**Kick-off: 15 kW AC servo motor**

Our customers build presses, moulding machines and heavy feed axes. They need a direct-drive AC servo motor with an absolute encoder. We expect 2,000 a year, in the middle of the market: cost matters, but a failed motor stops a whole machine.

**Ratings:** 15 kW at 1,500 rpm, 95.4 N m continuous, 221 N m peak, 2,000 rpm top speed. The existing 400 V amplifier gives 37.2 A continuous and 85 A peak. It also stops the motor, so no holding brake is wanted. The encoder must resolve 17 bits a turn and keep count of turns on the cabinet's battery.

**Interfaces:**
- Flange 220 mm square, pilot 200 h7 and 4 mm high, four M12 bolts on a 235 mm circle.
- Shaft end 55 m6 × 110 mm, its tip 116 mm from the flange face, with a 16 × 10 × 90 key and an M20 tapped centre.
- Receptacles MS3102A32-17P for power and MS3102A20-29P for signals.

**Shaft loads:** 4,998 N across at the tip together with 2,156 N along, either way. Bearings must last 12,000 h under both at 1,500 rpm.

**Room and mass:** at most 510 mm behind the flange face and 200 mm above the axis, caps included. At most 95 kg. Fitters lift it by crane.

**Surroundings:** still air at 40 °C, oil mist and washdown. The motor is bolted to a metal plate about 650 mm square. IP67 except where the shaft passes out. Insulation class F.

**Our shop:** we are a motor maker with our own winding and machining. Our interference fits end at 0.1 mm. Our winding rule allows 3.5 A/mm² in a coil without forced air.

## Design

## What the ratings ask

The amplifier fixes the torque constant: 221 N m / 85 A = 2.6 N m/A. At 2,000 rpm that generates 2.6 × 209 / √3 = 314 V between lines, which leaves room under 400 V.

The bearings stand 363.8 mm apart, centre to centre, and the shaft's tip is 142.7 mm beyond the front one. So the front bearing carries 4,998 × (363.8 + 142.7) / 363.8 = 6,960 N, the rear one 1,960 N.

Heat is the third case. I estimate 690 W of loss at rated load. Plate and frame offer about 1.15 m², so at 10 W/m²K they run 60 K above the air, near 100 °C. Every seal, adhesive and chip has to live with that. Skin cannot: it burns at a touch. So a hot-surface sign sits on top of the frame, ahead of the rating plate, and the manual, still to be written, must ask for a guard, open to the air, wherever hands can reach.

## Choices that shape the motor

| Question | Alternative | Why it loses | Chosen |
|---|---|---|---|
| Cooling | Fan | Adds length and an unsealed part; the surface should do, if a heat run bears out the estimate | Ribbed frame, no fan |
| Frame | Die casting | 1.5° of draft over 343 mm is 9 mm a side | Extrusion |
| Stator core | One piece, wound through the slot mouths | Wire is 3.8 mm over enamel, the mouth 4.0: no room for a nozzle | Closed yoke, twelve loose teeth |
| | One piece, open slots | Finished coils drop in, but the wide openings raise magnet loss and cogging | |
| | T-shaped segments | Twelve joints in the diameter that seats in the frame | |
| Front bearing | 6213 | About 5,000 h | 6313 |
| Encoder | Disc straight on the shaft | 0.07 mm of shaft movement at radius 17.5 reads as 0.23°; one step is 0.0027° | Own bearings, held by a leaf spring |

## Getting 95 N m from 37 A

Eight poles face twelve teeth. Each phase has four coils of 15 turns in series. With winding factor 0.866 and skew factor 0.96, the rated torque needs a gap field of 0.88 T:

1.5 × 4 × 60 × 0.866 × 0.96 × (2 × 0.0575 × 0.24 × B / 4) × 52.6 A = 95.4 N m.

Hot N45UH magnets, 7 mm high behind 1.5 mm of band and air, give about 1.19 × 7 / 8.5 = 0.98 T at their middle. After losses in iron and joints I estimate 99 N m at 37.2 A and 222 N m at 85 A. A stack of 220 instead of 240 mm would give 91 N m, too little.

The wire is 3.7 mm: 37.2 / 10.75 mm² = 3.46 A/mm². A 3.6 mm wire would already break the 3.5 rule.

A finished coil has an eye of 18 mm and cannot pass a 26 mm shoe. It goes over the tooth's root instead, and the tooth then slides into the yoke on a dovetail. The 0.05 mm of play there is filled with epoxy and costs an estimated 1.5% of torque.

Cogging repeats every 15°, so the six magnet rows are turned 0, 5, 10, 10, 5 and 0°. A 0.5 mm glass-fibre band holds the magnets. At 2,000 rpm each pulls 148 N, about 10 MPa in the band.

## Holding a steel stack in a hot aluminium frame

From 20 to 130 °C the frame's bore outgrows the stack by 198 × 11 × 10⁻⁶ × 110 = 0.24 mm. A dry shrink fit would need more than that, and our fits end at 0.1. So the stack is 197.95 in a 198 seat. Both are heated to 130 °C, and heat-conducting epoxy cures in the gap. On cooling, the frame shrinks onto the bond. With the frame at 100 °C and the stack at 110 °C, about 2.5 MPa remains: 2.5 × 10⁶ × 0.149 m² × 0.099 m × 0.1 = 3,700 N m by friction, against 221 at peak.

## Shaft and bearings

At the 55 mm end's shoulder, 4,998 N × 110 mm / 16,300 mm³ = 34 MPa, with about as much at the keyway's end. Even if the corner trebles it, to 102 MPa, C45 of this size bears roughly 200 in rotating bending.

The front bearing is clamped by a retainer and takes thrust both ways. The rear 6309 floats, because the frame outgrows the shaft by about 343 × 11 × 10⁻⁶ × 80 = 0.3 mm. A wave spring squeezed 2.6 mm preloads both with 400 N. Its seat is a steel sleeve, since an aluminium one would open when hot.

## Reading 17 bits behind a hot motor

The glass disc has a track of 1,024 periods, each split 128 times: 131,072 steps. Disc, lamp and board form one unit on two 6802 bearings. Its leaf spring stops rotation but lets it follow the shaft sideways and lengthwise.

## Pieces and how 2,000 a year are made

| Piece | Material | Process and what it asks |
|---|---|---|
| Frame | aluminium 6063-T6 | extruded, sawn, bored from both ends; one section throughout |
| Front bracket | cast iron | sand-cast, turned; 1° draft, 3 mm stock |
| Rear bracket, encoder cover, connector base | aluminium A380 | die-cast, machined; drafted walls |
| Shaft | steel C45 | turned, seats ground |
| Bearing sleeve | steel C45 | turned, cast into the rear bracket |
| Bearing retainer | mild steel S235 | laser-cut, tapped |
| Yoke, teeth, rotor core | electrical steel M400-50A | 0.5 mm sheets, stamped and bonded |
| Coils | copper winding | wound on a mandrel, impregnated in the stator |
| End insulators, link trays | PPS-GF40 | injection-moulded |
| Slot wedges | PPS-GF40 | extruded, sawn |
| Slot liners | PET faced with aramid paper | die-cut, folded hot |
| Coil links; star link | copper | stamped; laser-cut, as one a motor does not earn a die |
| Balance rings, encoder spindle | stainless steel 303 | turned |
| Encoder body | aluminium 6061-T6 | turned, milled |
| Leaf spring | stainless spring steel 301 | laser-cut |
| Encoder board | FR4 | four-layer board |
| Gaskets | NBR | die-cut |
| Lead grommet; caps | silicone; TPE | moulded |
| Rating plate and film | PET | die-cut |

Bought: bearings, magnets, disc, seals, receptacles, keys, circlips, screws, two M10 eyebolts with a shim, and the hot-surface sign.

## Leads and sealing

Three 6 mm² leads lie laced on the last tray, then rise through a lined window into the connector base. Collars on the base pass its gaskets, so the screws clamp metal to metal and earth it. The signal harness lies folded in the cover's tower: long enough to hold the cover aside, too short to reach the spindle. O-rings of 2.5 mm cord, squeezed to 2.0, seal both brackets.

## Assembly and service

1. Line the coils, fit them to the teeth, slide the teeth into the yoke and cure. Add wedges, trays and links, then impregnate.
2. Bond the stator into the hot frame; connect the power leads.
3. Build and balance the rotor, fit bearings and front bracket, and slide it in from the front.
4. Fit the rear bracket, then the encoder. A spanner holds its spindle at phase U while one screw clamps it.
5. Plug in the harness and close the cover.

The encoder can be changed without opening the motor. Two slots take a lever to lift its cover.

## Check against the brief

| Target | Verdict |
|---|---|
| 15 kW, 95.4 N m | To be tested; estimate 99 N m |
| 221 N m peak | To be tested; estimate 222, next to no margin. If it falls short, the stack must grow; 53 mm of length is free |
| 2,000 rpm on 400 V | To be tested; estimate 348 V under load. Cold magnets generate about a tenth more: still to be worked out |
| 17 bits, turn count | To be tested; 1,024 × 128 steps, battery-backed counter, whose chip must be chosen and isn't in the model yet |
| Flange, shaft end, receptacles | Met: 220 square, pilot 200 h7 × 4, four 13.5 holes on 235; 55 m6 × 110, tip at 116, key 16 × 10 × 90, M20; MS3102A32-17P and MS3102A20-29P |
| No holding brake | Met, none fitted |
| Bearings 12,000 h | Fatigue life met by calculation: about 20,000 h, 16,500 when thrust adds to preload; grease life near 100 °C to be tested |
| 510 mm behind the flange | Met, 457 |
| 200 mm above the axis | Met, 180 over the power cap |
| 95 kg | Met, 86 |
| Crane lifting | Met: each eyebolt is rated 150 kg with steep slings, and at 30° from upright a sling pulls 86 / 2 / cos 30° = 50 kg. A 0.4 mm shim turns the rear one's ring by 0.4 / 1.5 × 360 = 96°, to within 6° of the line between the two; without it the ring would stand 78° off, and its sling would also pull it sideways. Threads start anywhere, so shims are chosen on each motor |
| Class F at 40 °C | To be tested; winding estimated at 120 °C |
| IP67 except at the shaft | To be tested, with washdown and oil mist besides: IP67 covers immersion, not jets |
| 3.5 A/mm² | Met, 3.46 |
| 0.1 mm fits | Met at nominal size: the tightest, a balance ring, has 72.06 − 71.97 = 0.09, so tolerances must be set to share 0.01. The stator is bonded, not pressed |
| Middle-market cost | Not costed; to be worked out for 2,000 a year before release |

Weak spots still open:
- I expect 104 °C at the encoder's socket, but JST lists the GH series to 85 °C. Socket and plug must give way to a pair rated for more; then a heat run decides.
- The first motor's generated voltage must confirm the gap field.
- The stator's grip needs a hot torque test.
- There is no winding thermostat, so overload protection rests with the amplifier, whose limit must be matched to the winding's heating.

design.py (build123d, millimetres) builds the pieces and their assembly, and ends with product, the parts list, where each made piece names the folder of its shop programs. Its other words: bodies: what moves as one, the first standing still; joins: how the copies of a body hold; joints: a tree, each at 0 in the pose drawn; cables: drawn only; order: each copy with the way it comes from, and how far; show: about six seconds of the product at work; stands: false if it is held, hung or bolted down; mounted: what a wall, door or bench holds; in_place: wound, tied or threaded where it sits; carries: the load of its use; yearly: how many are made in a year; spec: the ratings, loads, sizes and flows of such a product; drives: what moves each axis; tools: tool points with their payload. Part 1 of 3:

FILE: design.py
"""15 kW, 1500 rpm, 400 V AC servo motor with a 220 mm flange and a 17 bit absolute encoder.

Round pieces are built about z, which runs along the shaft toward the encoder; y is up.
A depth is measured from the flange face toward the encoder.
"""
import math

from build123d import *


# ---- Flange: IEC 60072 style 235 bolt circle, 200 h7 pilot, four M12 bolts
SQUARE = 220
HALF = SQUARE / 2
CORNER_CIRCLE = 268
FLANGE_T = 20
BRACKET_T = 35
PILOT_D, PILOT_H = 200, 4
MOUNT_PCD, MOUNT_HOLE, SPOT_D, SPOT_DEPTH = 235, 13.5, 21, 1.5
SAND_DRAFT, DIE_DRAFT = 1, 1.5
SAND_STOCK, DIE_STOCK = 3, 0.5
LEAD_IN, BLEND = 0.5, 0.8
EDGE_BREAK = 0.35  # on the cut edges of frame and brackets that a hand meets; the programs cut it, and it is not drawn

# ---- Frame: the four sides are alike, turned like a pinwheel
FRAME_L = 343
SHOULDER = 64.5  # half the width over a side's shoulders
CHANNEL_FOOT = 85.5  # where a corner channel's wall meets its slanted floor
STRIP = 32.5  # half the width of the smooth strip
WIDE_EDGE, FIN_IN, FIN_OUT, NARROW_EDGE = 38.5, 37.5, 40.5, 45.5
GROOVE_FLOOR, OUTER_GROOVE_FLOOR = 100, 97
FLUTE_R, FLUTE_PITCH = 0.45, 1.5
WIDE_FLUTES, NARROW_FLUTES, WALL_FLUTES, GROOVE_FLUTES = (45.5, 9), (50, 6), (87, 15), (34, 3)  # the first one's place, and the count
STATOR_SEAT, STATOR_STOP = 198, 195  # the stack's seat, and the shoulder that it stops on
UNDERCUT_D, UNDERCUT_L, CUTS_MEET = 198.6, 5, 179  # one at the foot of that shoulder, one where the cuts from both ends meet
REGISTER_D, REGISTER_L, REGISTER_PLAY = 200, 8, 0.1
REGISTER_DEPTH = REGISTER_L + 1
TIE_AT = (-56, 98)  # bracket screws, one in each wide shoulder
TIE_THREAD, TIE_DRILL = 24, 28
TIE_SINK_D, TIE_SINK = 17.5, 13.5
DOWEL_AT, DOWEL_D, DOWEL_L, DOWEL_IN = (55, 95), 6, 16, 11
EYE_SHIM = (18, 10.5, 0.4)  # turns the rear eyebolt's ring back by 96 degrees, into line with the other; chosen on each motor
EYES = [(224, 55, 116, EYE_SHIM[2]), (156, -55, -61, 0)]  # depth, across, angle of the ring, height of its seat
EYE_THREAD, EYE_DRILL = 19.5, 22
WINDOW_DEPTH, WINDOW_L, WINDOW_W, WINDOW_R = 350, 32, 28, 7  # way for the leads
GROMMET_WALL, GROMMET_FLANGE, GROMMET_T, GROMMET_NECK, GROMMET_BEAD = 2, 1.5, 1.5, 11.8, 0.7  # lines the window
EARTH_DEPTH, EARTH_THREAD, EARTH_DRILL = 313, 7.7, 8.9
EARTH_PAD_D, EARTH_PAD_DEPTH, TOOTHED_WASHER = 12, 0.3, (10, 5.3, 0.6)  # a bare spot face, masked from the paint
FRAME_END = BRACKET_T + FRAME_L

# ---- Bearings and seals: bore, outside, width
FRONT_BEARING = (65, 140, 33)  # 6313, located both ways: about 20,000 h at 1500 rpm under both allowed shaft loads
REAR_BEARING = (45, 100, 25)  # 6309, floating
SMALL_BEARING = (15, 24, 5)  # 6802, in the encoder
OIL_SEAL = (65, 85, 10)
HUB_FACE = BRACKET_T + REGISTER_L
COLLAR_AT = HUB_FACE + 0.2  # the bearing stands proud, so that its retainer clamps it
FRONT_BEARING_AT = COLLAR_AT - FRONT_BEARING[2]
WAVE_OD, WAVE_ID, WAVE_T, WAVES, WAVE_H, WAVE_PRESS = 99.5, 88, 1, 4, 3, 0.2  # 153 N/mm, squeezed 2.6: it preloads both bearings with 400 N
BIG_CORD, BIG_GROOVE_D, BIG_GROOVE_W = 2.5, 196, 3.3
SMALL_CORD, SMALL_GROOVE_D, SMALL_GROOVE_W = 1.5, 84, 2
# DIN 471 circlips: thickness, groove diameter, groove width, lug height, back width, plier hole, gap
FRONT_CLIP = (2.5, 62, 2.65, 7.8, 6.3, 3, 7)
REAR_CLIP = (1.75, 42.5, 1.85, 6.7, 4.7, 2.5, 5.6)
SMALL_CLIP = (1, 14.3, 1.1, 3.6, 2.2, 1.7, 3.3)
SMALL_SHIM = (17.5, 15, 0.5)  # holds the circlip's lugs off the standing outer ring

# ---- Inside of the front bracket
SEAL_WEB_D, SEAL_WEB_END, CLIP_ROOM_D = 81, 8.5, 128
HUB_R, POCKET_R, POCKET_FLOOR = 80, 93, 22
RIB_T, RIBS = 6, 6
RETAINER_OD, RETAINER_ID, RETAINER_T = 176, CLIP_ROOM_D, 6.35
RETAINER_R, RETAINER_RIB_T, RETAINER_SINK = 78, 18, 8  # the ribs that the retainer's screws pass are thicker
SEALING_RING = (9.9, 6.2, 1)  # under each retainer screw's head, whose hole passes the oil seal by
RETAINER_ANGLES = (90, 210, 330)

# ---- Stator: twelve loose teeth; each takes a finished coil over its root, and is then dovetailed into the yoke
FOIL, PACK = 0.5, 10
SHEET = PACK * FOIL
STACK_AT, STACK_L = 76, 240
SHEETS = round(STACK_L / SHEET)
# The frame is shrunk on over heat-conducting epoxy. Frame and stack are joined at 130 C, where they have 0.3 of play, and the epoxy cures in that gap.
# Cold, the frame is then 0.25 tight on stack and film; at 100 C it still grips with over 3,000 N m, and the bond is never pulled. The film is not drawn
STATOR_OD, STATOR_BORE = STATOR_SEAT - 0.05, 115
INDEX_W, INDEX_DEPTH = 6, 1.5  # a groove along the yoke's back clocks the stack in the fixture that centres it in the frame
TEETH, TOOTH_W, SLOT_FLOOR = 12, 17, 88.6
DOVETAIL_NECK, DOVETAIL_H, DOVETAIL_ANGLE, DOVETAIL_R, DOVETAIL_PLAY = 10, 3, 30, 0.5, 0.05  # the play is filled with epoxy
CORE_LEAD_IN = 0.4  # ground on both ends of a tooth's root, and of the yoke's outside
SLOT_ANGLE = 180 / TEETH  # from a tooth's middle to a slot's
MOUTH_W, SHOE_TIP, SHOE_ROOT = 4, 58.5, 59.8  # the mouth between two shoes; their undersides, along the slot
LINER_T, LINER_R, LINER_GAP, CUFF = 0.35, 0.5, 5, 4  # the lips lie on the shoes, this far apart; the cuffs stand out of the stack
LINER_SHORT = 0.3  # each of a slot's two liners ends this far from the middle of the floor
INSULATOR_AT, INSULATOR_L, INSULATOR_WALL = 73.5, 31, 2  # from the axis to an end insulator's middle; its length along the tooth
INSULATOR_FOOT, INSULATOR_PLAY, INSULATOR_DRAFT = CUFF + 0.5, 0.1, 1  # its foot stands between two cuffs
PEG_D, PEG_L, PEG_PITCH, PEG_HOLE, PEG_HOLE_DEPTH = 2.9, 3, 26, 3, 4  # the holes are punched in a tooth's first and last eight sheets
WEDGE_BACK, WEDGE_W, WEDGE_PLAY = 60.6, 12, 0.02
SEPARATOR_T, SEPARATOR_END, SEPARATOR_OUT = 1, 87.8, (21, 24)  # it stands out of the stack as far as the end turns, in front and behind
WIRE, ENAMEL, WIRE_PITCH, LAYER_TURNS = 3.7, 0.05, 3.9, (7, 6, 2)  # one wire, in three layers
TURNS, RATED_AMPS = sum(LAYER_TURNS), 37.2
COIL_TOP = 85.3  # from the axis to the wires next to the yoke
COIL_PLAY = 0.15  # a side, between the coil's eye and the lined tooth
INNER_LAYER = TOOTH_W / 2 + LINER_T + COIL_PLAY + ENAMEL + WIRE / 2
CROWN_R = 5  # the corners of an end insulator's crown, which the end turns follow
CROWN_FLAT = TOOTH_W + 2 * LINER_T - 2 * CROWN_R
JOG_AT, JOG_L, JOG_R = STACK_L + 18, 7, 7  # behind the end turns, both tails step away from the next coil's
TRAY_OD, TRAY_ID, TRAY_H, TRAY_T, TRAY_RIB_R, TRAYS = 188.5, 124, 4.5, 1.5, 70, 4  # one under each phase's links, one under the leads
TRAY_AT = STACK_L + SEPARATOR_OUT[1]  # from the stack's front
LINK_T, LINK_R, LINK_EYE, LINK_HOLE = 1.9, 76, 9.7, 3.9
LUG_AT = TRAY_AT + TRAYS * TRAY_H
TAIL_END = LUG_AT + 3
LUG_L, LUG_W, LUG_T, LUG_TUBE, LUG_BORE, LUG_BARREL = 23, 9.5, 1.7, 5.5, 3.8, 8
LEAD_D, LEAD_RADII = 5, (66, 71.5, 77)  # 6 mm2 in glass braid; where U, V and W lie on the last tray
LACING_W, LACING_T, LACING_ANGLES = 2.5, 0.4, (12, 42, 72)
START_TAIL, END_TAIL = (10.5, 86.8), (-14, 85)  # where a coil's tails pass the trays

# ---- Rotor: eight poles in six rows, turned in a V by thirds of a cogging period
POLES, ROW_SKEW, ROW_STEPS = 8, 5, (0, 1, 2, 2, 1, 0)
ROWS = len(ROW_STEPS)
ROW_L = STACK_L / ROWS
MAGNET_L = ROW_L - 0.3  # room for the magnets' tolerance and their glue
CORE_D, CORE_BORE, SPACER_W, SPACER_H = 98, 72, 1.6, 1.2
CORE_KEY_W, CORE_KEY_H, CORE_KEY_L, CORE_KEY_DEPTH = 10, 8, 254, 5  # two keys, opposite each other for balance, clock the rows and both rings
KEYWAY_W, KEYWAY_TO = CORE_KEY_W + 0.1, CORE_BORE / 2 + 3.3
MAGNET_H, MAGNET_EDGE, MAGNET_ARC, GLUE = 7, 2.8, 42.5, 0.03
BAND_ID, BAND_T = CORE_D + 2 * MAGNET_H, 0.5
RING_D, RING_BORE, RING_T, RING_HOLE, RING_HOLE_R = 110, CORE_BORE - 0.03, 8, 6, 46  # shrunk on; still tight at 150 C

# ---- Shaft: end 55 m6 x 110, with a DIN 6885 keyway and a DIN 332 tapped centre
SHAFT_D, SHAFT_L, SHAFT_OUT = 55, 110, 116
COLLAR_D, NECK_D = 78, 56
BEARING_FIT, CORE_FIT = 0.01, 0.06  # k5 seats; shrink fit of the core
KEY_W, KEY_H, KEY_L, KEY_DEPTH = 16, 10, 90, 6  # on the underside
KEY_AT = SHAFT_L / 2 - SHAFT_OUT  # the rotor is balanced with a half key here, to ISO 21940-32
KEY_FIT = 0.04  # the shaft's keyways are P9: so much narrower than their keys
END_THREAD, END_DRILL = 40, 48  # M20
STUB_D, STUB_L, STUB_THREAD, STUB_DRILL = 10, 13, 11.5, 14

# ---- Rear bracket
RIM_H, RIM_T, WEB_T, SPIGOT_IN = 10, 3.5, 5, 95
FINS, FIN_T, FIN_TOP, FIN_EDGE = 48, 3.6, 22, 1.2
FIN_TIP, FIN_TIP_CORNER, FIN_TIP_SCREW = 108.5, 104, 96
TIE_PAD = 9.5  # from a screw's axis to the edge of its pad
PAD_POCKET = 12  # under the pads without a screw
REAR_HUB_R, REAR_HUB_H = 60, 33
SLEEVE_OD, SLEEVE_L = 108, REAR_BEARING[2] + WAVE_H  # cast in
SLEEVE_ID = REAR_BEARING[1] + 0.02  # H6, bored in the casting, in one chucking with the register: the bearing slides in it
SHAFT_WAY_D = 46.5
COVER_SEAT_D, COVER_SEAT_ID, COVER_SEAT_H = 86.4, 77, 6
COVER_SCREW_R, COVER_BOSS_R, COVER_THREAD, COVER_DRILL = 60, 5.5, 8.5, 10
COVER_AT = FRAME_END + REAR_HUB_H

# ---- Encoder cover
COVER_L, COVER_R, COVER_WALL, COVER_EDGE = 46, 46, 3, 5
FOOT_W, FOOT_T, FOOT_R = 96, 4, 6
COVER_RIB_R, COVER_RIB_T, COVER_RIB_END = 50, 2.8, 40
COVER_RIBS, COVER_RIB_FIRST, COVER_RIB_STEP = 37, 36, 8
COVER_BAND_AT, COVER_BAND_W = 68, 16  # a smooth band on each side takes the place of three ribs
TOWER_W, TOWER_TOP, TOWER_AT, TOWER_ROOM, TOWER_BOSS_R = 42, 66, 24, 33, 3
TOWER_THREAD, TOWER_DRILL = 7, 9
PRY_AT, PRY_W, PRY_H, PRY_R = 46, 14, 1.5, 3.5  # a slot under each side of the foot, to lever the cover off its O-ring

# ---- Encoder, measured from its leaf spring
LEAF_T, LEAF_OD, LEAF_ID, LEAF_FLATS, LEAF_TAB, LEAF_ROOT = 0.3, 76, 40, 64, 7.5, 1
BLADE_L, BLADE_W, SLIT_W = 30, 1, 1.2  # a slit behind each tab leaves it on a narrow blade
LEAF_OUTER_R, LEAF_INNER_R, LEAF_BOSS_R = 37.5, 15.7, 4
LEAF_THREAD, LEAF_DRILL = 6.6, 8
ENCODER_AT = COVER_AT + COVER_SEAT_H + LEAF_T
BODY_D, BODY_H, BODY_CUP = 66, 20, 46
BODY_RIM_ID, BODY_RELIEF = 54, 0.5  # the board rests on the rim alone; its tracks and vias stay inside
BODY_NOSE_D, BODY_NOSE_H, BODY_RIB_D = 39, 3, 21.5
SMALL_BEARINGS_AT = (1, 8)
BODY_SEAT = SMALL_BEARINGS_AT[1] + SMALL_BEARING[2]
BODY_THREAD, BODY_DRILL = 6.5, 8
# The sensor iC-PN3924 and its glass disc: nonius tracks of 1024, 1023 and 992 periods about radius 17.5. 17 bits split a period 128 times.
CODE_DISC, LIGHT_R, SENSOR_H, SENSOR_GAP = (39, 13, 1), 17.5, 0.9, 1.6
DISC_AT = BODY_H - SENSOR_H - SENSOR_GAP - CODE_DISC[2]
DISC_PLAY = 0.2  # on its pilot: the tracks are centred within 0.01 under a microscope before the glue is cured
SPINDLE_STEP_D, SPINDLE_FLANGE_D, SPINDLE_FLANGE_AT, SPINDLE_END = 17.5, 24, 14.5, 28
COUNTER_MAGNET, COUNTER_AT = (16, 10, 3), DISC_AT + CODE_DISC[2] + 0.2
FLATS_AF, FLATS_H = 8, 4  # for a spanner, behind the board
LED_D, LED_FLANGE_D, LED_FLANGE_T, LED_H, LED_AT, LED_SLOT = 4.7, 5.4, 0.3, 6.2, 8, 6  # TO-46 with a lens
WIRE_WAY_R, LED_PITCH = 28, 2.54  # the lamp's wires rise through the body's rim into the board
BOARD_T, BOARD_HOLE, BOARD_SCREW_R = 1.6, 18, 29.7
SOCKET_Y, SOCKET_W, SOCKET_L, SOCKET_H, SOCKET_PITCH = 24, 13.25, 4.05, 4.25, 1.25  # JST GH, seven ways

# ---- Receptacles to MIL-DTL-5015: flange, its thickness and corner radius, hole spacing, hole, thread, height over the flange, rear barrel
POWER = dict(flange=57.2, t=3.2, corner=6, holes=44.45, hole=4.5, thread=50.8, high=22, rear=46)  # MS3102A32-17P, 2-18 UNS
SIGNAL = dict(flange=38.1, t=2.3, corner=4, holes=29.36, hole=3.4, thread=31.75, high=19, rear=28)  # MS3102A20-29P, 1 1/4-18 UNEF
POWER_DEPTH, POWER_PIN = 343, 8
REAR_BARREL, POWER_CUP, SIGNAL_CUP = 10, 8, 4
SIGNAL_RINGS = [(9.5, 11), (4.6, 5)]  # radius and count, round one contact in the middle
BASE_H, BASE_NOSE, BASE_WALL, BASE_ROOF, BASE_BOSS_R = 31, 42, 3, 4, 6
# Round each screw, a collar of the base passes each gasket (50 Shore A), so that the screws clamp receptacle, base and frame metal to metal, and earth them.
BASE_COLLAR_D, BASE_COLLAR_WAY = 8, 8.5  # the collars and their seats on the frame are masked from the paint
BASE_FOOT = POWER["flange"] / 2 + 0.8
BASE_THREAD, BASE_DRILL = 9.4, 10.6
GASKET_T, GASKET_GAP, GASKET_WAY = 1, 0.85, 32
SIGNAL_GASKET_W = 39.5
CAP_WALL, CAP_GRIP, CAP_DRAFT = 1.8, 0.02, 0.5  # a cap is made a fiftieth under its thread
POWER_CAP_H, POWER_CAP_EDGE, POWER_CAP_ON = 28, 6, 16
SIGNAL_CAP_H, SIGNAL_CAP_EDGE, SIGNAL_CAP_ON = 21, 4, 15

# ---- Rating plate and lifting eyes (JIS B 1168 M10)
PLATE_DEPTH, PLATE_L, PLATE_W, PLATE_T, FILM_MARGIN, FILM_T = 183.5, 71, 52, 0.2, 2, 0.1
SIGN_DEPTH, SIGN_ACROSS, SIGN_R, SIGN_EDGE, SIGN_T = 110, -6, 28.9, 3, 0.2  # hot-surface sign, a triangle of 50 a side
EYE_OD, EYE_ID, EYE_COLLAR, EYE_H, EYE_SHANK = 41, 25, 20, 41.5, 17

# ---- Metric screws: pitch, clearance hole; heads as diameter, height, key or recess
PITCH = {2.5: 0.45, 3: 0.5, 4: 0.7, 5: 0.8, 6: 1, 8: 1.25, 10: 1.5, 20: 2.5}
CLEAR = {2.5: 2.9, 3: 3.4, 4: 4.5, 6: 6.6, 10: 11}
CAP_HEAD = {4: (7, 4, 3), 6: (10, 6, 5), 10: (16, 10, 8)}
KNURL_FLUTES, KNURL_DEPTH = 32, 0.3  # the straight knurl on the rear screws' heads
PAN_HEAD = {2.5: (5, 2.1, 2.8), 3: (5.6, 2.4, 3), 4: (8, 3.1, 4.4), 5: (9.5, 3.7, 4.9)}
LOCK_WASHER = {2.5: (2.6, 5.1, 0.6), 3: (3.1, 6.2, 0.8), 4: (4.1, 7.6, 0.9), 5: (5.1, 9.2, 1.2), 10: (10.2, 16, 2.5)}  # drawn pressed flat
DRILL_POINT = 140

UP = (Align.CENTER, Align.CENTER, Align.MIN)
DOWN = (Align.CENTER, Align.CENTER, Align.MAX)


def turn(point, degrees):
    """A point of the plane, turned about the origin."""
    c, s = math.cos(math.radians(degrees)), math.sin(math.radians(degrees))
    return (point[0] * c - point[1] * s, point[0] * s + point[1] * c)


def four(point):
    return [turn(point, 90 * k) for k in range(4)]


def slope(degrees, length):
    return length * math.tan(math.radians(degrees))


def half_section(points):
    """The half section through (diameter, z) points, to be revolved about z."""
    with BuildSketch(Plane.XZ) as section:
        with BuildLine():
            Polyline(*[(d / 2, z) for d, z in points], close=True)
        make_face()
    return section.sketch


def rounded_outline(points):
    """The outline through (x, y, corner radius) points."""
    with BuildSketch() as outline:
        with BuildLine():
            Polyline(*[p[:2] for p in points], close=True)
        make_face()
        for radius in sorted({p[2] for p in points} - {0}):
            fillet([v for v in outline.vertices() if any(p[2] == radius and math.dist(p[:2], (v.X, v.Y)) < 1e-4 for p in points)], radius)
    return outline.sketch


def pinwheel(side):
    """The outline that repeats one side's (x, y, corner radius) points four times."""
    return rounded_outline([(*turn(p, 90 * k), p[2]) for k in range(4) for p in side])


def tap_drill(size):
    return round(size - PITCH[size] + 1e-6, 2 if size < 3 else 1)


def blind_hole(steps):
    """A drilled hole from z = 0 downward, through (diameter, depth) steps; it ends in the drill's point."""
    points, top = [(0, 0)], 0
    for d, depth in steps:
        points, top = points + [(d, -top), (d, -depth)], depth
    with BuildPart() as hole:
        revolve(half_section(points + [(0, -top - slope(90 - DRILL_POINT / 2, steps[-1][0] / 2))]), Axis.Z)
    return hole.part


def tapped(size, thread, drill):
    return blind_hole([(size, thread), (tap_drill(size), drill)])


TIES = four(TIE_AT)
FIN_ANGLES = [(k + 0.5) * 360 / FINS for k in range(FINS)]
MOUNTS = four(turn((MOUNT_PCD / 2, 0), 45))
RETAINER_SCREWS = [turn((RETAINER_R, 0), a) for a in RETAINER_ANGLES]
COVER_SCREWS = four(turn((COVER_SCREW_R, 0), 45))
BOARD_SCREWS = four(turn((BOARD_SCREW_R, 0), 45))
POWER_SCREWS = four((POWER["holes"] / 2, POWER["holes"] / 2))
SIGNAL_SCREWS = four((SIGNAL["holes"] / 2, SIGNAL["holes"] / 2))
LEAF_OUTER = [(LEAF_OUTER_R, 0), (-LEAF_OUTER_R, 0)]
LEAF_INNER = [(0, LEAF_INNER_R), (0, -LEAF_INNER_R)]
POWER_PINS = four((POWER_PIN, POWER_PIN))
SIGNAL_PINS = [turn((r, 0), 360 * k / n) for r, n in SIGNAL_RINGS for k in range(n)] + [(0, 0)]


# ======================================================================== housing
def frame_section():
    """The extruded outline: strip, grooves, fin, shoulders, corner channel and fine ribs, four times."""
    side = [(CHANNEL_FOOT, SHOULDER, 2), (SHOULDER, CHANNEL_FOOT, 2), (SHOULDER, HALF, 1), (NARROW_EDGE, HALF, 3),
            (NARROW_EDGE, OUTER_GROOVE_FLOOR, 2), (FIN_OUT, OUTER_GROOVE_FLOOR, 2), (FIN_OUT, HALF, 1.4), (FIN_IN, HALF, 1.4),
            (FIN_IN, GROOVE_FLOOR, 2), (STRIP, GROOVE_FLOOR, 2), (STRIP, HALF, 0.5), (-STRIP, HALF, 0.5), (-STRIP, GROOVE_FLOOR, 0.8),
            (-WIDE_EDGE, GROOVE_FLOOR, 0.8), (-WIDE_EDGE, HALF, 4), (-SHOULDER, HALF, 1)]
    row = lambda first, count: [first + FLUTE_PITCH * k for k in range(count)]
    flutes = [(-x, HALF) for x in row(*WIDE_FLUTES)] + [(x, HALF) for x in row(*NARROW_FLUTES)] + [(-x, GROOVE_FLOOR) for x in row(*GROOVE_FLUTES)]
    flutes += [(hand * SHOULDER, y) for hand in (1, -1) for y in row(WALL_FLUTES[0] + 0.5, WALL_FLUTES[1])]
    with BuildSketch() as section:
        add(pinwheel(side))
        with Locations(*[q for p in flutes for q in four(p)]):
            Circle(FLUTE_R, mode=Mode.SUBTRACT)
    return section.sketch


# The frame's bore: its mouths, each from its own end, and the two undercuts
STOP_AT = STACK_AT - BRACKET_T
BEHIND_STACK = FRAME_L - STOP_AT - STACK_L  # the bore is eased there, so that the stack keeps its epoxy on the way in
REGISTER_MOUTH = [(REGISTER_D + 2, 0), (REGISTER_D, 1.7), (REGISTER_D, REGISTER_DEPTH)]
FRONT_MOUTH = [*REGISTER_MOUTH, (STATOR_STOP, REGISTER_DEPTH + 3), (STATOR_STOP, STOP_AT)]
REAR_MOUTH = [*REGISTER_MOUTH, (UNDERCUT_D, REGISTER_DEPTH + 2), (UNDERCUT_D, BEHIND_STACK - 2), (STATOR_SEAT, BEHIND_STACK)]
UNDERCUTS = [(z, z + UNDERCUT_L) for z in (STOP_AT, CUTS_MEET)]


def make_frame():
    top = lambda depth, x: Location((x, HALF, depth - BRACKET_T), (-90, 0, 0))
    with BuildPart() as frame:
        extrude(frame_section(), FRAME_L)
        revolve(half_section([(0, 0), *FRONT_MOUTH, (STATOR_SEAT, STOP_AT), *[(d, FRAME_L - z) for d, z in reversed(REAR_MOUTH)], (0, FRAME_L)]), Axis.Z, mode=Mode.SUBTRACT)
        for start, end in UNDERCUTS:
            with Locations((0, 0, start)):
                Cylinder(UNDERCUT_D / 2, end - start, align=UP, mode=Mode.SUBTRACT)
        for z, tilt in ((0, 180), (FRAME_L, 0)):
            with Locations(*[Location((*p, z), (tilt, 0, 0)) for p in TIES]):
                add(tapped(10, TIE_THREAD, TIE_DRILL), mode=Mode.SUBTRACT)
            with Locations(Location((*DOWEL_AT, z), (tilt, 0, 0))):
                add(blind_hole([(DOWEL_D, DOWEL_IN), (DOWEL_D - 0.2, DOWEL_IN + 0.5)]), mode=Mode.SUBTRACT)
        with Locations(*[top(depth, -across) for depth, across, *_ in EYES]):
            add(tapped(10, EYE_THREAD, EYE_DRILL), mode=Mode.SUBTRACT)
        with Locations(*[top(POWER_DEPTH + along, x) for along, x in POWER_SCREWS]):
            add(tapped(4, BASE_THREAD, BASE_DRILL), mode=Mode.SUBTRACT)
        with Locations(top(EARTH_DEPTH, 0) * Pos(0, 0, -EARTH_PAD_DEPTH)):
            Cylinder(EARTH_PAD_D / 2, EARTH_PAD_DEPTH, align=UP, mode=Mode.SUBTRACT)
            add(tapped(5, EARTH_THREAD, EARTH_DRILL), mode=Mode.SUBTRACT)
        with BuildSketch(Plane(top(WINDOW_DEPTH, 0))):
            RectangleRounded(WINDOW_W, WINDOW_L, WINDOW_R)
        extrude(amount=-20, mode=Mode.SUBTRACT)
    return frame.part


def window_outline(z, beyond):
    with BuildSketch(Plane.XY.offset(z)) as outline:
        RectangleRounded(WINDOW_L + 2 * beyond, WINDOW_W + 2 * beyond, WINDOW_R + beyond)
    return outline.sketch


GROMMET_END = GROMMET_NECK + GROMMET_WALL


def grommet_outside():
    """The flange lies on z = 0; the bead springs out under the frame's wall."""
    with BuildPart() as body:
        extrude(window_outline(0, GROMMET_FLANGE), GROMMET_T)
        extrude(window_outline(0, 0), -GROMMET_NECK)
        extrude(window_outline(-GROMMET_NECK, GROMMET_BEAD), -GROMMET_WALL, taper=25)
    return body.part


def grommet_way():
    with BuildPart() as way:
        extrude(window_outline(GROMMET_T, -GROMMET_WALL + 0.3), -GROMMET_T - GROMMET_END, taper=1)
    return way.part


def make_lead_grommet():
    with BuildPart() as grommet:
        add(grommet_outside())
        add(grommet_way(), mode=Mode.SUBTRACT)
    return grommet.part


def register(face, way):
    """The spigot that centres a bracket in the frame, with its O-ring groove, from the joint face outward."""
    d, land = REGISTER_D - REGISTER_PLAY, (REGISTER_L - BIG_GROOVE_W) / 2
    run = [(d, 0), (d, land), (BIG_GROOVE_D, land), (BIG_GROOVE_D, land + BIG_GROOVE_W), (d, land + BIG_GROOVE_W),
           (d, REGISTER_L - LEAD_IN), (d - 2 * LEAD_IN, REGISTER_L)]
    return [(dia, face + way * z) for dia, z in run]


def front_casting():
    """The grey iron casting of the front bracket, with its stock; it parts at the flange face."""
    s, lean = SAND_STOCK, slope(SAND_DRAFT, SAND_STOCK)
    channel_h = BRACKET_T + s - FLANGE_T
    with BuildPart() as channel:  # room for a mounting bolt's head
        far = HALF + 20
        extrude(rounded_outline([(far, SHOULDER, 0), (far, far, 0), (SHOULDER, far, 0), (SHOULDER, CHANNEL_FOOT, 4), (CHANNEL_FOOT, SHOULDER, 4)]),
                -channel_h, taper=SAND_DRAFT)
        fillet(channel.edges().group_by(Axis.Z)[0], 2.5)
    with BuildPart() as pocket:  # six pockets between hub and wall
        with BuildSketch(Plane.XY.offset(POCKET_FLOOR)) as floor:
            Circle(POCKET_R)
            Circle(HUB_R, mode=Mode.SUBTRACT)
            with PolarLocations(POCKET_R / 2, RIBS, start_angle=RETAINER_ANGLES[0]):
                Rectangle(POCKET_R + 2, RIB_T, mode=Mode.SUBTRACT)
            with PolarLocations(POCKET_R / 2, len(RETAINER_ANGLES), start_angle=RETAINER_ANGLES[0]):
                Rectangle(POCKET_R + 2, RETAINER_RIB_T, mode=Mode.SUBTRACT)
            fillet(floor.vertices(), 4)
        extrude(amount=HUB_FACE + s - POCKET_FLOOR, taper=-DIE_DRAFT)
        fillet(pocket.edges().group_by(Axis.Z)[0], 3)
    with BuildPart() as casting:
        with BuildSketch(Plane.XY.offset(-s)) as outline:
            Rectangle(SQUARE + 2 * lean, SQUARE + 2 * lean)
            Circle(CORNER_CIRCLE / 2 + lean, mode=Mode.INTERSECT)
            fillet(outline.vertices(), 6)
        extrude(amount=BRACKET_T + 2 * s, taper=SAND_DRAFT)
        with Locations(*[Location((0, 0, BRACKET_T + s), (0, 0, 90 * k)) for k in range(4)]):
            add(channel.part, mode=Mode.SUBTRACT)
        top, ring, pilot = HUB_FACE + s, REGISTER_D + 2 * s, PILOT_D + 2 * s
        revolve(half_section([(0, -PILOT_H - s), (pilot - 0.5, -PILOT_H - s), (pilot, -s), (ring, BRACKET_T + s), (ring - 0.5, top), (0, top)]), Axis.Z)
        add(pocket.part, mode=Mode.SUBTRACT)
        way, seat = SEAL_WEB_D - 2 * s, FRONT_BEARING[1] - 2 * s
        revolve(half_section([(0, -PILOT_H - s), (way + 0.5, -PILOT_H - s), (way, -s), (way + 1, SEAL_WEB_END + s), (CLIP_ROOM_D - 2 * s, SEAL_WEB_END + s),
                              (CLIP_ROOM_D - 2 * s + 0.5, FRONT_BEARING_AT + s), (seat - 1, FRONT_BEARING_AT + s), (seat + 0.5, HUB_FACE + s), (0, HUB_FACE + s)]),
                Axis.Z, mode=Mode.SUBTRACT)
    return casting.part


FRONT_FACE = [(PILOT_D - 2 * LEAD_IN, -PILOT_H), (PILOT_D, LEAD_IN - PILOT_H), (PILOT_D, 0)]
FRONT_SEAL_BORE = [(OIL_SEAL[1] + 1, -PILOT_H), (OIL_SEAL[1], 1.4 - PILOT_H), (OIL_SEAL[1], OIL_SEAL[2] - PILOT_H), (SEAL_WEB_D, OIL_SEAL[2] - PILOT_H)]
FRONT_BEARING_BORE = [(FRONT_BEARING[1] + 2, HUB_FACE), (FRONT_BEARING[1], HUB_FACE - 1), (FRONT_BEARING[1], FRONT_BEARING_AT),
                      (CLIP_ROOM_D, FRONT_BEARING_AT), (CLIP_ROOM_D, SEAL_WEB_END), (SEAL_WEB_D, SEAL_WEB_END)]


def make_front_bracket():
    far = CORNER_CIRCLE + 20
    with BuildPart() as bracket:
        add(front_casting())
        revolve(half_section([*FRONT_FACE, (far, 0), (far, BRACKET_T), *register(BRACKET_T, 1), *FRONT_BEARING_BORE, *reversed(FRONT_SEAL_BORE)]),
                Axis.Z, mode=Mode.INTERSECT)
        with Locations(*[(*p, BRACKET_T) for p in MOUNTS]):
            CounterBoreHole(MOUNT_HOLE / 2, SPOT_D / 2, BRACKET_T - FLANGE_T + SPOT_DEPTH)
        with Locations(*[Location((*p, 0), (180, 0, 0)) for p in TIES]):
            CounterBoreHole(CLEAR[10] / 2, TIE_SINK_D / 2, TIE_SINK)
        with Locations(*[Location((*p, -PILOT_H), (180, 0, 0)) for p in RETAINER_SCREWS]):
            CounterBoreHole(CLEAR[6] / 2, CLEAR[10] / 2, RETAINER_SINK)
        with Locations((*DOWEL_AT, BRACKET_T)):
            add(blind_hole([(DOWEL_D + 0.2, DOWEL_L - DOWEL_IN + 1)]), mode=Mode.SUBTRACT)
    return bracket.part


def make_bearing_retainer():
    with BuildPart() as retainer:
        with BuildSketch():
            Circle(RETAINER_OD / 2)
            Circle(RETAINER_ID / 2, mode=Mode.SUBTRACT)
        extrude(amount=RETAINER_T)
        with Locations(*RETAINER_SCREWS):
            Hole(6 / 2)  # M6
    return retainer.part


def fin_tip(angle):
    """Fins stop short in the corner channels and at the screws."""
    if abs(angle % 90 - 45) < 5:
        return FIN_TIP_CORNER
    return FIN_TIP_SCREW if abs(angle % 90 - 30) < 5 else FIN_TIP


def fin(tip):
    """A round-edged cooling fin along +x, blended into a sole that lies in the web."""
    root = REAR_HUB_R - 3
    with BuildPart() as rib:
        with BuildSketch():
            with Locations(((root + tip) / 2, 0)):
                SlotOverall(tip - root, FIN_T)
        extrude(amount=FIN_TOP - WEB_T, taper=DIE_DRAFT)
        fillet(rib.edges().group_by(Axis.Z)[-1], FIN_EDGE)
        with BuildSketch():
            with Locations(((root + tip) / 2, 0)):
                SlotOverall(tip - root + 2 * BLEND + 0.2, FIN_T + 2 * BLEND + 0.2)
        extrude(amount=-1)
        fillet(rib.faces().filter_by(Axis.Z).sort_by(Axis.Z)[1].inner_wires()[0].edges(), BLEND)
    return rib.part


SLEEVE_BLANK_ID = REAR_BEARING[1] - 2 * DIE_STOCK
SLEEVE_OUTSIDE = [(SLEEVE_OD, -DIE_STOCK), (SLEEVE_OD, SLEEVE_L)]
SLEEVE_BORE = [(SLEEVE_ID + 2, -DIE_STOCK), (SLEEVE_ID, 1 - DIE_STOCK), (SLEEVE_ID, SLEEVE_L)]
SLEEVE_KNURL = (4, 24)  # from and to; the casting shrinks into the knurl


def make_bearing_sleeve():
    with BuildPart() as sleeve:
        revolve(half_section(SLEEVE_OUTSIDE + SLEEVE_BORE[::-1]), Axis.Z)
    return sleeve.part


def rear_hollow():
    """The cored room inside the bearing's sleeve, the way for the shaft, the screw holes, and pockets under the bosses and the free pads."""
    s = DIE_STOCK
    bore, way = SLEEVE_BLANK_ID, SHAFT_WAY_D - 2 * s
    with BuildPart() as hollow:
        revolve(half_section([(0, -s), (bore, -s), (bore, SLEEVE_L - s), (way, SLEEVE_L - s), (way - 0.6, REAR_HUB_H), (0, REAR_HUB_H)]), Axis.Z)
        with Locations(*[(*p, -s) for p in COVER_SCREWS]):
            Cone(3.5, 2.5, REAR_HUB_H - COVER_DRILL - 3, align=UP)
        with Locations(*[(*p, -s) for p in TIES]):
            Cone(CLEAR[10] / 2 - 0.3, CLEAR[10] / 2 - 0.3 - slope(DIE_DRAFT, RIM_H), RIM_H + s, align=UP)
        with BuildSketch(Plane.XY.offset(-s)):
            for k in range(4):
                with Locations(Location(turn((DOWEL_AT[0] + 0.5, DOWEL_AT[1] + 9), 90 * k), 90 * k)):
                    SlotOverall(PAD_POCKET, PAD_POCKET / 2)
            with Locations(*four(DOWEL_AT)):
                Circle(DOWEL_D / 2 - 0.3)
        extrude(amount=WEB_T + 1, taper=2 * DIE_DRAFT)
    return hollow.part


def rear_casting():
    """The die casting of the rear bracket, with its stock; it parts at the face that meets the frame."""
    s = DIE_STOCK
    top, seat_top = REAR_HUB_H + s, REAR_HUB_H + COVER_SEAT_H + s
    wall, foot, rim = SHOULDER - RIM_T, CHANNEL_FOOT - RIM_T / 2, HALF - RIM_T
    pad_x, pad_y = -TIE_AT[0] - TIE_PAD, TIE_AT[1] - TIE_PAD
    fins = {tip: fin(tip) for tip in (FIN_TIP, FIN_TIP_CORNER, FIN_TIP_SCREW)}
    with BuildPart() as casting:
        with BuildSketch(Plane.XY.offset(-s)):  # the frame's outline without its grooves and ribs
            add(pinwheel([(CHANNEL_FOOT, SHOULDER, 2), (SHOULDER, CHANNEL_FOOT, 2), (SHOULDER, HALF, 1.5), (-SHOULDER, HALF, 1.5)]))
        extrude(amount=RIM_H + s, taper=DIE_DRAFT)
        with BuildSketch(Plane.XY.offset(WEB_T)):  # the recess inside the rim leaves a pad behind each shoulder
            add(pinwheel([(foot, wall, 1), (wall, foot, 1), (wall, pad_y, 1), (pad_x, pad_y, 5), (pad_x, rim, 2),
                          (-pad_x, rim, 2), (-pad_x, pad_y, 5), (-wall, pad_y, 1)]))
        extrude(amount=RIM_H - WEB_T, taper=-2 * DIE_DRAFT, mode=Mode.SUBTRACT)
        add([Location((0, 0, WEB_T), (0, 0, angle)) * fins[fin_tip(angle)] for angle in FIN_ANGLES])
        hub, seat = 2 * REAR_HUB_R, COVER_SEAT_D + 2 * s
        revolve(half_section([(0, 0), (hub + 1.5, 0), (hub, top), (seat + 0.3, top), (seat, seat_top), (COVER_SEAT_ID + 0.6, seat_top),
                              (COVER_SEAT_ID, REAR_HUB_H), (0, REAR_HUB_H)]), Axis.Z)
        with Locations(*[(*p, WEB_T) for p in COVER_SCREWS]):
            Cone(COVER_BOSS_R + slope(DIE_DRAFT, top - WEB_T), COVER_BOSS_R, top - WEB_T, align=UP)
        with Locations(*[(*p, REAR_HUB_H) for p in LEAF_OUTER]):
            Cone(LEAF_BOSS_R + 0.3, LEAF_BOSS_R, COVER_SEAT_H + s, align=UP)
        ring = REGISTER_D + 2 * s
        revolve(half_section([(2 * SPIGOT_IN, -s), (2 * SPIGOT_IN + 0.8, -REGISTER_L - s), (ring, -REGISTER_L - s), (ring + 0.4, -s)]), Axis.Z)
        add(rear_hollow(), mode=Mode.SUBTRACT)
        with Locations(*[(*p, top) for p in COVER_SCREWS]):
            Cone(1.25, 1.5, COVER_THREAD, align=DOWN, mode=Mode.SUBTRACT)  # cored leads for the tapped holes
    return casting.part


COVER_SEAT = [(COVER_SEAT_D - REGISTER_PLAY - 2 * LEAD_IN, REAR_HUB_H + COVER_SEAT_H), (COVER_SEAT_D - REGISTER_PLAY, REAR_HUB_H + COVER_SEAT_H - LEAD_IN),
              (COVER_SEAT_D - REGISTER_PLAY, REAR_HUB_H)]
COVER_GROOVE_AT = REAR_HUB_H + (COVER_SEAT_H - SMALL_GROOVE_W) / 2
SHAFT_WAY = [(SHAFT_WAY_D, SLEEVE_L), (SHAFT_WAY_D, REAR_HUB_H + 1)]


def make_rear_bracket():
    far, hub, top = CORNER_CIRCLE, 2 * (COVER_SCREW_R + COVER_BOSS_R + 2), REAR_HUB_H + COVER_SEAT_H
    with BuildPart() as bracket:
        add(rear_casting())
        revolve(half_section([(far, 0), *register(0, -1), (2 * SPIGOT_IN - 2, -REGISTER_L), (2 * SPIGOT_IN - 2, -REGISTER_L - 2), (far, -REGISTER_L - 2)]),
                Axis.Z, mode=Mode.SUBTRACT)
        revolve(half_section([(0, top), *COVER_SEAT, (hub, REAR_HUB_H), (hub, top + 2), (0, top + 2)]), Axis.Z, mode=Mode.SUBTRACT)
        revolve(half_section([(SMALL_GROOVE_D, COVER_GROOVE_AT), (hub, COVER_GROOVE_AT), (hub, COVER_GROOVE_AT + SMALL_GROOVE_W),
                              (SMALL_GROOVE_D, COVER_GROOVE_AT + SMALL_GROOVE_W)]), Axis.Z, mode=Mode.SUBTRACT)
        revolve(half_section([(0, -DIE_STOCK), *SLEEVE_OUTSIDE, *SHAFT_WAY, (0, REAR_HUB_H + 1)]), Axis.Z, mode=Mode.SUBTRACT)
        with Locations(*TIES):
            Hole(CLEAR[10] / 2)
        with Locations(Location((*DOWEL_AT, 0), (180, 0, 0))):
            add(blind_hole([(DOWEL_D + 0.2, DOWEL_L - DOWEL_IN + 1)]), mode=Mode.SUBTRACT)
        with Locations(*[(*p, REAR_HUB_H) for p in COVER_SCREWS]):
            add(tapped(4, COVER_THREAD, COVER_DRILL), mode=Mode.SUBTRACT)
        with Locations(*[(*p, top) for p in LEAF_OUTER]):
            add(tapped(3, LEAF_THREAD, LEAF_DRILL), mode=Mode.SUBTRACT)
    return bracket.part


def bush(outside, inside, length):
    """The outside and the bore of a plain ring with lead-ins, each from z = 0 to its length."""
    c = LEAD_IN
    return ([(outside - 2 * c, 0), (outside, c), (outside, length - c), (outside - 2 * c, length)],
            [(inside + 2 * c, 0), (inside, c), (inside, length - c), (inside + 2 * c, length)])


def cover_outside():
    """The encoder cover's outer body as cast; it parts behind the foot, and the tower's top carries stock."""
    h = COVER_L - FOOT_T
    ribs = [COVER_RIB_FIRST + COVER_RIB_STEP * k for k in range(COVER_RIBS)]
    place = lambda from_top: Location(turn((0, COVER_RIB_R), from_top), 90 + from_top)
    with BuildPart() as body:
        with Locations((0, 0, FOOT_T)):
            Cone(COVER_R + slope(1, h), COVER_R, h, align=UP)
        fillet(body.edges().group_by(Axis.Z)[-1], COVER_EDGE)
        with BuildSketch(Plane.XY.offset(FOOT_T)):
            with Locations((0, TOWER_TOP + DIE_STOCK + slope(1, h))):
                RectangleRounded(TOWER_W + slope(1, h), TOWER_TOP / 2 + 4, 1, align=(Align.CENTER, Align.MAX))
        extrude(amount=h, taper=1)
        with BuildSketch(Plane.XY.offset(FOOT_T)):
            with Locations(*[place(a) for a in ribs if abs(min(a, 360 - a) - COVER_BAND_AT) > COVER_RIB_STEP]):
                SlotOverall(7, COVER_RIB_T, align=(Align.MAX, Align.CENTER))
            with Locations(place(COVER_BAND_AT), place(-COVER_BAND_AT)):
                RectangleRounded(6, COVER_BAND_W, COVER_RIB_T / 2, align=(Align.MAX, Align.CENTER))
        extrude(amount=COVER_RIB_END - FOOT_T, taper=0.8)
        with BuildSketch(Plane.XY.offset(FOOT_T)):
            RectangleRounded(FOOT_W + 6, FOOT_W + 6, FOOT_R + 4)
        extrude(amount=-FOOT_T - DIE_STOCK, taper=2)
    return body.part


def cover_room():
    """The room for the encoder, formed by the core."""
    r = COVER_SEAT_D / 2 - DIE_STOCK
    h = COVER_L - COVER_WALL + DIE_STOCK
    with BuildPart() as room:
        with Locations((0, 0, -DIE_STOCK)):
            Cone(r + 0.2, r + 0.2 - slope(DIE_DRAFT, h), h, align=UP)
        fillet(room.edges().group_by(Axis.Z)[-1], COVER_EDGE - COVER_WALL)
        with Locations(*[(hand * (TOWER_W / 2 - 5), COVER_R + 0.5, -DIE_STOCK) for hand in (1, -1)]):
            Cone(2, 1.6, 2 * FOOT_T, align=UP)  # cored, where tower and foot meet
    return room.part


TOWER = Plane((0, TOWER_TOP, TOWER_AT), x_dir=(1, 0, 0), z_dir=(0, 1, 0))


def tower_room():
    """The room under the signal receptacle, formed by a slide."""
    wall, boss = TOWER_ROOM / 2, SIGNAL["holes"] / 2 - TOWER_BOSS_R
    with BuildPart() as room:
        with BuildSketch(TOWER.offset(2)):
            add(pinwheel([(wall, boss, 1.5), (boss, boss, TOWER_BOSS_R), (boss, wall, 1.5)]))
        extrude(amount=-32, taper=DIE_DRAFT)
    return room.part


COVER_BORE = [(COVER_SEAT_D + 1, 0), (COVER_SEAT_D, 1), (COVER_SEAT_D, COVER_SEAT_H + 0.5), (COVER_SEAT_D - 2, COVER_SEAT_H + 1.5)]

def make_encoder_cover():
    with BuildPart() as cover:
        add(cover_outside())
        add(cover_room(), mode=Mode.SUBTRACT)
        add(tower_room(), mode=Mode.SUBTRACT)
        split(bisect_by=Plane.XY, keep=Keep.TOP)
        split(bisect_by=TOWER, keep=Keep.BOTTOM)
        revolve(half_section([(0, 0), *COVER_BORE, (0, COVER_BORE[-1][1])]), Axis.Z, mode=Mode.SUBTRACT)
        with Locations(*COVER_SCREWS):
            Hole(CLEAR[4] / 2)
        with BuildSketch():
            with PolarLocations(PRY_AT, 2):
                RectangleRounded(PRY_W + 6, PRY_W, PRY_R, align=(Align.MIN, Align.CENTER))
        extrude(amount=PRY_H, mode=Mode.SUBTRACT)
        with Locations(*[TOWER.location * Pos(*p) for p in SIGNAL_SCREWS]):
            add(tapped(3, TOWER_THREAD, TOWER_DRILL), mode=Mode.SUBTRACT)
    return cover.part


def base_outline(z, inset=0):
    """The connector base's section at the height z: a square that runs out in a sloping nose toward the shaft."""
    f = z / BASE_H
    side = BASE_FOOT + (POWER["flange"] / 2 - BASE_FOOT) * f - inset
    nose = BASE_NOSE + (POWER["flange"] / 2 - BASE_NOSE) * f - inset * 1.1
    with BuildSketch(Plane.XY.offset(z)) as outline:
        with Locations(((nose - side) / 2, 0)):
            RectangleRounded(nose + side, 2 * side, 4 + (POWER["corner"] - 4) * f - inset * 0.8)
    return outline.sketch


def base_outside():
    with BuildPart() as body:
        loft([base_outline(-DIE_STOCK), base_outline(BASE_H + DIE_STOCK)])
        for z, way in ((-DIE_STOCK, -1), (BASE_H + DIE_STOCK, 1)):
            with BuildSketch(Plane.XY.offset(z)):
                with Locations(*POWER_SCREWS):
                    Circle(BASE_COLLAR_D / 2 + DIE_STOCK)
            extrude(amount=way * GASKET_GAP, taper=2 * DIE_DRAFT)
    return body.part


def base_room():
    """The room for the leads and the earth terminal, formed by the core."""
    roof, way = BASE_H - BASE_ROOF, POWER["rear"] / 2 + 0.5
    with BuildPart() as room:
        loft([base_outline(-DIE_STOCK, BASE_WALL), base_outline(roof, BASE_WALL)])
        for x, y in POWER_SCREWS:  # a boss round each screw, tied to the side wall and, at the rear, to the end wall
            with BuildSketch(Plane.XY.offset(-DIE_STOCK)):
                with Locations((x - 5 * (x < 0), y + math.copysign(5, y))):
                    RectangleRounded(2 * BASE_BOSS_R + 10 * (x < 0), 2 * BASE_BOSS_R + 10, BASE_BOSS_R - 0.5)
            extrude(amount=roof + DIE_STOCK, taper=-DIE_DRAFT, mode=Mode.SUBTRACT)
        fillet(room.edges().group_by(Axis.Z)[-1], BLEND)
        with Locations((0, 0, roof)):
            Cone(way + 0.2, way, BASE_ROOF + DIE_STOCK, align=UP)
        with Locations(*[(*p, BASE_H / 2) for p in POWER_SCREWS]):
            Cone(CLEAR[4] / 2 + slope(DIE_DRAFT, BASE_H), CLEAR[4] / 2, BASE_H + 2 * (GASKET_GAP + DIE_STOCK))  # screw holes, left as cast
    return room.part


def make_connector_base():
    with BuildPart() as base:
        add(base_outside())
        split(bisect_by=Plane.XY, keep=Keep.TOP)
        split(bisect_by=Plane.XY.offset(BASE_H), keep=Keep.BOTTOM)
        with Locations(*[(*p, BASE_H / 2) for p in POWER_SCREWS]):
            Cylinder(BASE_COLLAR_D / 2, BASE_H + 2 * GASKET_GAP)
        add(base_room(), mode=Mode.SUBTRACT)
    return base.part


def make_base_gasket():
    with BuildPart() as gasket:
        with BuildSketch():
            add(base_outline(0))
            with Locations(((BASE_NOSE - BASE_FOOT) / 2, 0)):
                RectangleRounded(BASE_NOSE + BASE_FOOT - 8, GASKET_WAY, 3, mode=Mode.SUBTRACT)
            with Locations(*POWER_SCREWS):
                Circle(BASE_COLLAR_WAY / 2, mode=Mode.SUBTRACT)
        extrude(amount=GASKET_T)
    return gasket.part


def flange_gasket(shell, width, hole):
    with BuildPart() as gasket:
        with BuildSketch():
            RectangleRounded(width, width, shell["corner"])
            Circle(shell["rear"] / 2 + 0.5, mode=Mode.SUBTRACT)
            with GridLocations(shell["holes"], shell["holes"], 2, 2):
                Circle(hole / 2, mode=Mode.SUBTRACT)
        extrude(amount=GASKET_T)
    return gasket.part


def make_power_gasket():
    return flange_gasket(POWER, POWER["flange"], BASE_COLLAR_WAY)


def make_signal_gasket():
    return flange_gasket(SIGNAL, SIGNAL_GASKET_W, SIGNAL["hole"])


def cap_body(shell, height, edge, inset):
    """A dust cap's outside (inset 0) or its room (inset CAP_WALL); it stretches over the receptacle's thread."""
    r, h = shell["thread"] * (1 - CAP_GRIP) / 2 + CAP_WALL - inset, height - inset
    with BuildPart() as body:
        Cone(r, r - slope(CAP_DRAFT, h), h, align=UP)
        fillet(body.edges().group_by(Axis.Z)[-1], edge - inset)
        if not inset:
            with Locations((0, 0, h)):
                Cone(1.2, 2.2, 0.4, align=DOWN, mode=Mode.SUBTRACT)  # dimple
    return body.part


def dust_cap(shell, height, edge):
    with BuildPart() as cap:
        add(cap_body(shell, height, edge, 0))
        add(cap_body(shell, height, edge, CAP_WALL), mode=Mode.SUBTRACT)
    return cap.part


def make_power_cap():
    return dust_cap(POWER, POWER_CAP_H, POWER_CAP_EDGE)


def make_signal_cap():
    return dust_cap(SIGNAL, SIGNAL_CAP_H, SIGNAL_CAP_EDGE)


def make_rating_plate():
    with BuildPart() as plate:
        with BuildSketch():
            RectangleRounded(PLATE_L, PLATE_W, 2)
        extrude(amount=PLATE_T)
    return plate.part


def make_plate_film():
    with BuildPart() as film:
        with BuildSketch():
            RectangleRounded(PLATE_L + 2 * FILM_MARGIN, PLATE_W + 2 * FILM_MARGIN, 0.5)
        extrude(amount=FILM_T)
    return film.part


# ======================================================================== stator
def slot_side(x, inset=0):
    """Half the width of a slot that lies along +x, inset from the tooth's flank."""
    return slope(SLOT_ANGLE, x) - (TOOTH_W / 2 + inset) / math.cos(math.radians(SLOT_ANGLE))


def mirrored(half):
    return [(x, -y, *r) for x, y, *r in half] + half[::-1]


SHOE_SLOPE = (SHOE_ROOT - SHOE_TIP) / (slot_side(SHOE_ROOT) - MOUTH_W / 2)


def shoe(y, inset=0):
    """The point of a shoe's underside at y beside the slot's middle, inset into the slot."""
    return (SHOE_TIP + SHOE_SLOPE * (y - MOUTH_W / 2) + inset * math.hypot(1, SHOE_SLOPE), y)


def slot_wall(inset, radius):
    """The corners of half a slot, inset from the iron: where shoe and flank meet, and where flank and floor do."""
    x = (shoe(0, inset)[0] + SHOE_SLOPE * slot_side(0, inset)) / (1 - SHOE_SLOPE * slope(SLOT_ANGLE, 1))
    return [(x, slot_side(x, inset), radius), (SLOT_FLOOR - inset, slot_side(SLOT_FLOOR - inset, inset), radius)]


SLOT = mirrored([(STATOR_BORE / 2 - 1, MOUTH_W / 2, 0), (SHOE_TIP, MOUTH_W / 2, 0.3), *slot_wall(0, LINER_R + LINER_T)])
TOOTH_ROOT = turn(slot_wall(0, 0)[1], 90 - SLOT_ANGLE)[1]  # from the axis to a tooth's shoulders, where its flanks meet the slots' floors
PEGS = [(0, PEG_PITCH / 2), (0, -PEG_PITCH / 2)]
INSULATOR_SEATS = [Location((0, INSULATOR_AT, 0), (0, 180, 0)), Location((0, INSULATOR_AT, STACK_L))]


def dovetail(play):
    """Neck and head of half a tooth's dovetail, along +x; with play, those of its groove."""
    neck = DOVETAIL_NECK / 2 + play / math.cos(math.radians(DOVETAIL_ANGLE))
    return [(TOOTH_ROOT + high, neck + slope(DOVETAIL_ANGLE, high), DOVETAIL_R) for high in (0, DOVETAIL_H + play)]


def tooth_stack():
    """One tooth along +y: a bonded stack of thin sheets, drawn solid. Behind its shoe nothing is wider than its flanks, so that a coil slips on."""
    half = [*[(*turn(p, SLOT_ANGLE), p[2]) for p in SLOT[:3]], (TOOTH_ROOT, TOOTH_W / 2, DOVETAIL_R), *dovetail(0)]
    with BuildPart() as tooth:
        with BuildSketch():
            add(rounded_outline(mirrored(half)), rotation=90)
            Circle(STATOR_BORE / 2, mode=Mode.SUBTRACT)
        extrude(amount=STACK_L)
        with Locations(*[seat * Pos(*p) for seat in INSULATOR_SEATS for p in PEGS]):
            Cylinder(PEG_HOLE / 2, PEG_HOLE_DEPTH, align=DOWN, mode=Mode.SUBTRACT)
    return tooth.part


def root_outline():
    """A tooth's dovetail, on shoulders that run on past its flanks."""
    with BuildSketch() as root:
        add(rounded_outline(mirrored([(STATOR_BORE / 3, TOOTH_W, 0), (TOOTH_ROOT, TOOTH_W, 0), *dovetail(0)])), rotation=90)
    return root.sketch


def make_stator_lamination():
    with BuildPart() as ground:
        extrude(root_outline(), STACK_L)
        chamfer(ground.edges().filter_by(Plane.XY), CORE_LEAD_IN)
    with BuildPart() as tooth:
        add(tooth_stack())
        add(ground.part, mode=Mode.INTERSECT)
    return tooth.part


def yoke_stack():
    """A closed ring with a seat and a groove for each tooth: a bonded stack of thin sheets, drawn solid."""
    seat = mirrored([(TOOTH_ROOT, TOOTH_W / 2, 0), *dovetail(DOVETAIL_PLAY)])
    with BuildPart() as yoke:
        with BuildSketch():
            Circle(STATOR_OD / 2)
            add(rounded_outline([(*turn(p, 2 * SLOT_ANGLE * k), p[2]) for k in range(TEETH) for p in seat]), mode=Mode.SUBTRACT)
            with Locations((0, -STATOR_OD / 2)):
                RectangleRounded(INDEX_W, 2 * INDEX_DEPTH, 0.5, mode=Mode.SUBTRACT)
        extrude(amount=STACK_L)
    return yoke.part


YOKE_LEAD_IN = [(STATOR_OD - 2 * CORE_LEAD_IN, 0), (STATOR_OD, CORE_LEAD_IN)]
YOKE_LEAD_INS = [YOKE_LEAD_IN, [(d, STACK_L - z) for d, z in reversed(YOKE_LEAD_IN)]]


def make_stator_yoke():
    front, rear = YOKE_LEAD_INS
    with BuildPart() as yoke:
        add(yoke_stack())
        revolve(half_section([(0, 0), *front, *rear, (0, STACK_L)]), Axis.Z, mode=Mode.INTERSECT)
    return yoke.part


INSULATOR_H = CUFF + CROWN_R


def insulator_outside():
    """The foot stands on z = 0; the rounded crown is flush with the liners, and laps over their ends."""
    with BuildPart() as body:
        with BuildSketch(Plane.XY.offset(INSULATOR_FOOT)):
            Rectangle(CROWN_FLAT + 2 * CROWN_R, INSULATOR_L)
        extrude(amount=CROWN_R, taper=INSULATOR_DRAFT)
        with BuildSketch(Plane.XZ):
            with Locations((0, CUFF)):
                SlotCenterToCenter(CROWN_FLAT, 2 * CROWN_R)
        extrude(amount=INSULATOR_L, both=True, mode=Mode.INTERSECT)
        chamfer(body.edges().filter_by(GeomType.LINE, reverse=True), LEAD_IN)
        with BuildSketch(Plane.XY.offset(INSULATOR_FOOT)):
            RectangleRounded(TOOTH_W - INSULATOR_PLAY, INSULATOR_L, BLEND)
        extrude(amount=-INSULATOR_FOOT, taper=INSULATOR_DRAFT)
    return body.part


def insulator_hollow():
    """Cored from below, with a boss at each end for a peg."""
    with BuildPart() as hollow:
        with BuildSketch():
            RectangleRounded(TOOTH_W - 2 * INSULATOR_WALL, INSULATOR_L - 2 * INSULATOR_WALL, BLEND)
        extrude(amount=INSULATOR_H, taper=INSULATOR_DRAFT)
        with BuildSketch(Plane.XZ):
            RectangleRounded(CROWN_FLAT + 2 * (CROWN_R - INSULATOR_WALL), 2 * (INSULATOR_H - INSULATOR_WALL), CROWN_R - INSULATOR_WALL)
        extrude(amount=INSULATOR_L, both=True, mode=Mode.INTERSECT)
        with Locations(*PEGS):
            Cone(PEG_HOLE / 2, PEG_HOLE / 2 + slope(INSULATOR_DRAFT, INSULATOR_H), INSULATOR_H, align=UP, mode=Mode.SUBTRACT)
    return hollow.part


def make_end_insulator():
    """Pegged to each end of a tooth; it centres coil and liners lengthwise, and keeps the end turns off the iron's edges."""
    with BuildPart() as insulator:
        add(insulator_outside())
        add(insulator_hollow(), mode=Mode.SUBTRACT)
        with BuildSketch():
            with Locations(*PEGS):
                Circle(PEG_D / 2)
        extrude(amount=-PEG_L, taper=INSULATOR_DRAFT)
        chamfer(insulator.edges().group_by(Axis.Z)[0], LEAD_IN)
    return insulator.part


LINER_LIP = shoe(LINER_GAP / 2)


def make_slot_liner():
    """Folded film round one side of a coil: along the tooth's flank and half the slot's floor; its lip laps under the wedge."""
    across = turn((LINER_T, 0), -math.degrees(math.atan(SHOE_SLOPE)))
    outside = [(*LINER_LIP, 0), *slot_wall(0, LINER_R + LINER_T), (SLOT_FLOOR, LINER_SHORT, 0)]
    inside = [(LINER_LIP[0] + across[0], LINER_LIP[1] + across[1], 0), *slot_wall(LINER_T, LINER_R), (SLOT_FLOOR - LINER_T, LINER_SHORT, 0)]
    with BuildPart() as liner:
        extrude(rounded_outline(outside + inside[::-1]), STACK_L + 2 * CUFF, dir=(0, 0, 1))
    return liner.part


WEDGE = mirrored([(*shoe(MOUTH_W / 2, LINER_T + WEDGE_PLAY), 1), (*shoe(WEDGE_W / 2, LINER_T + WEDGE_PLAY), 0.3), (WEDGE_BACK, WEDGE_W / 2, 0.3),
                  (WEDGE_BACK, SEPARATOR_T / 2, 0.5), (SEPARATOR_END, SEPARATOR_T / 2, 0.3)])
WEDGE_L = STACK_L + sum(SEPARATOR_OUT)
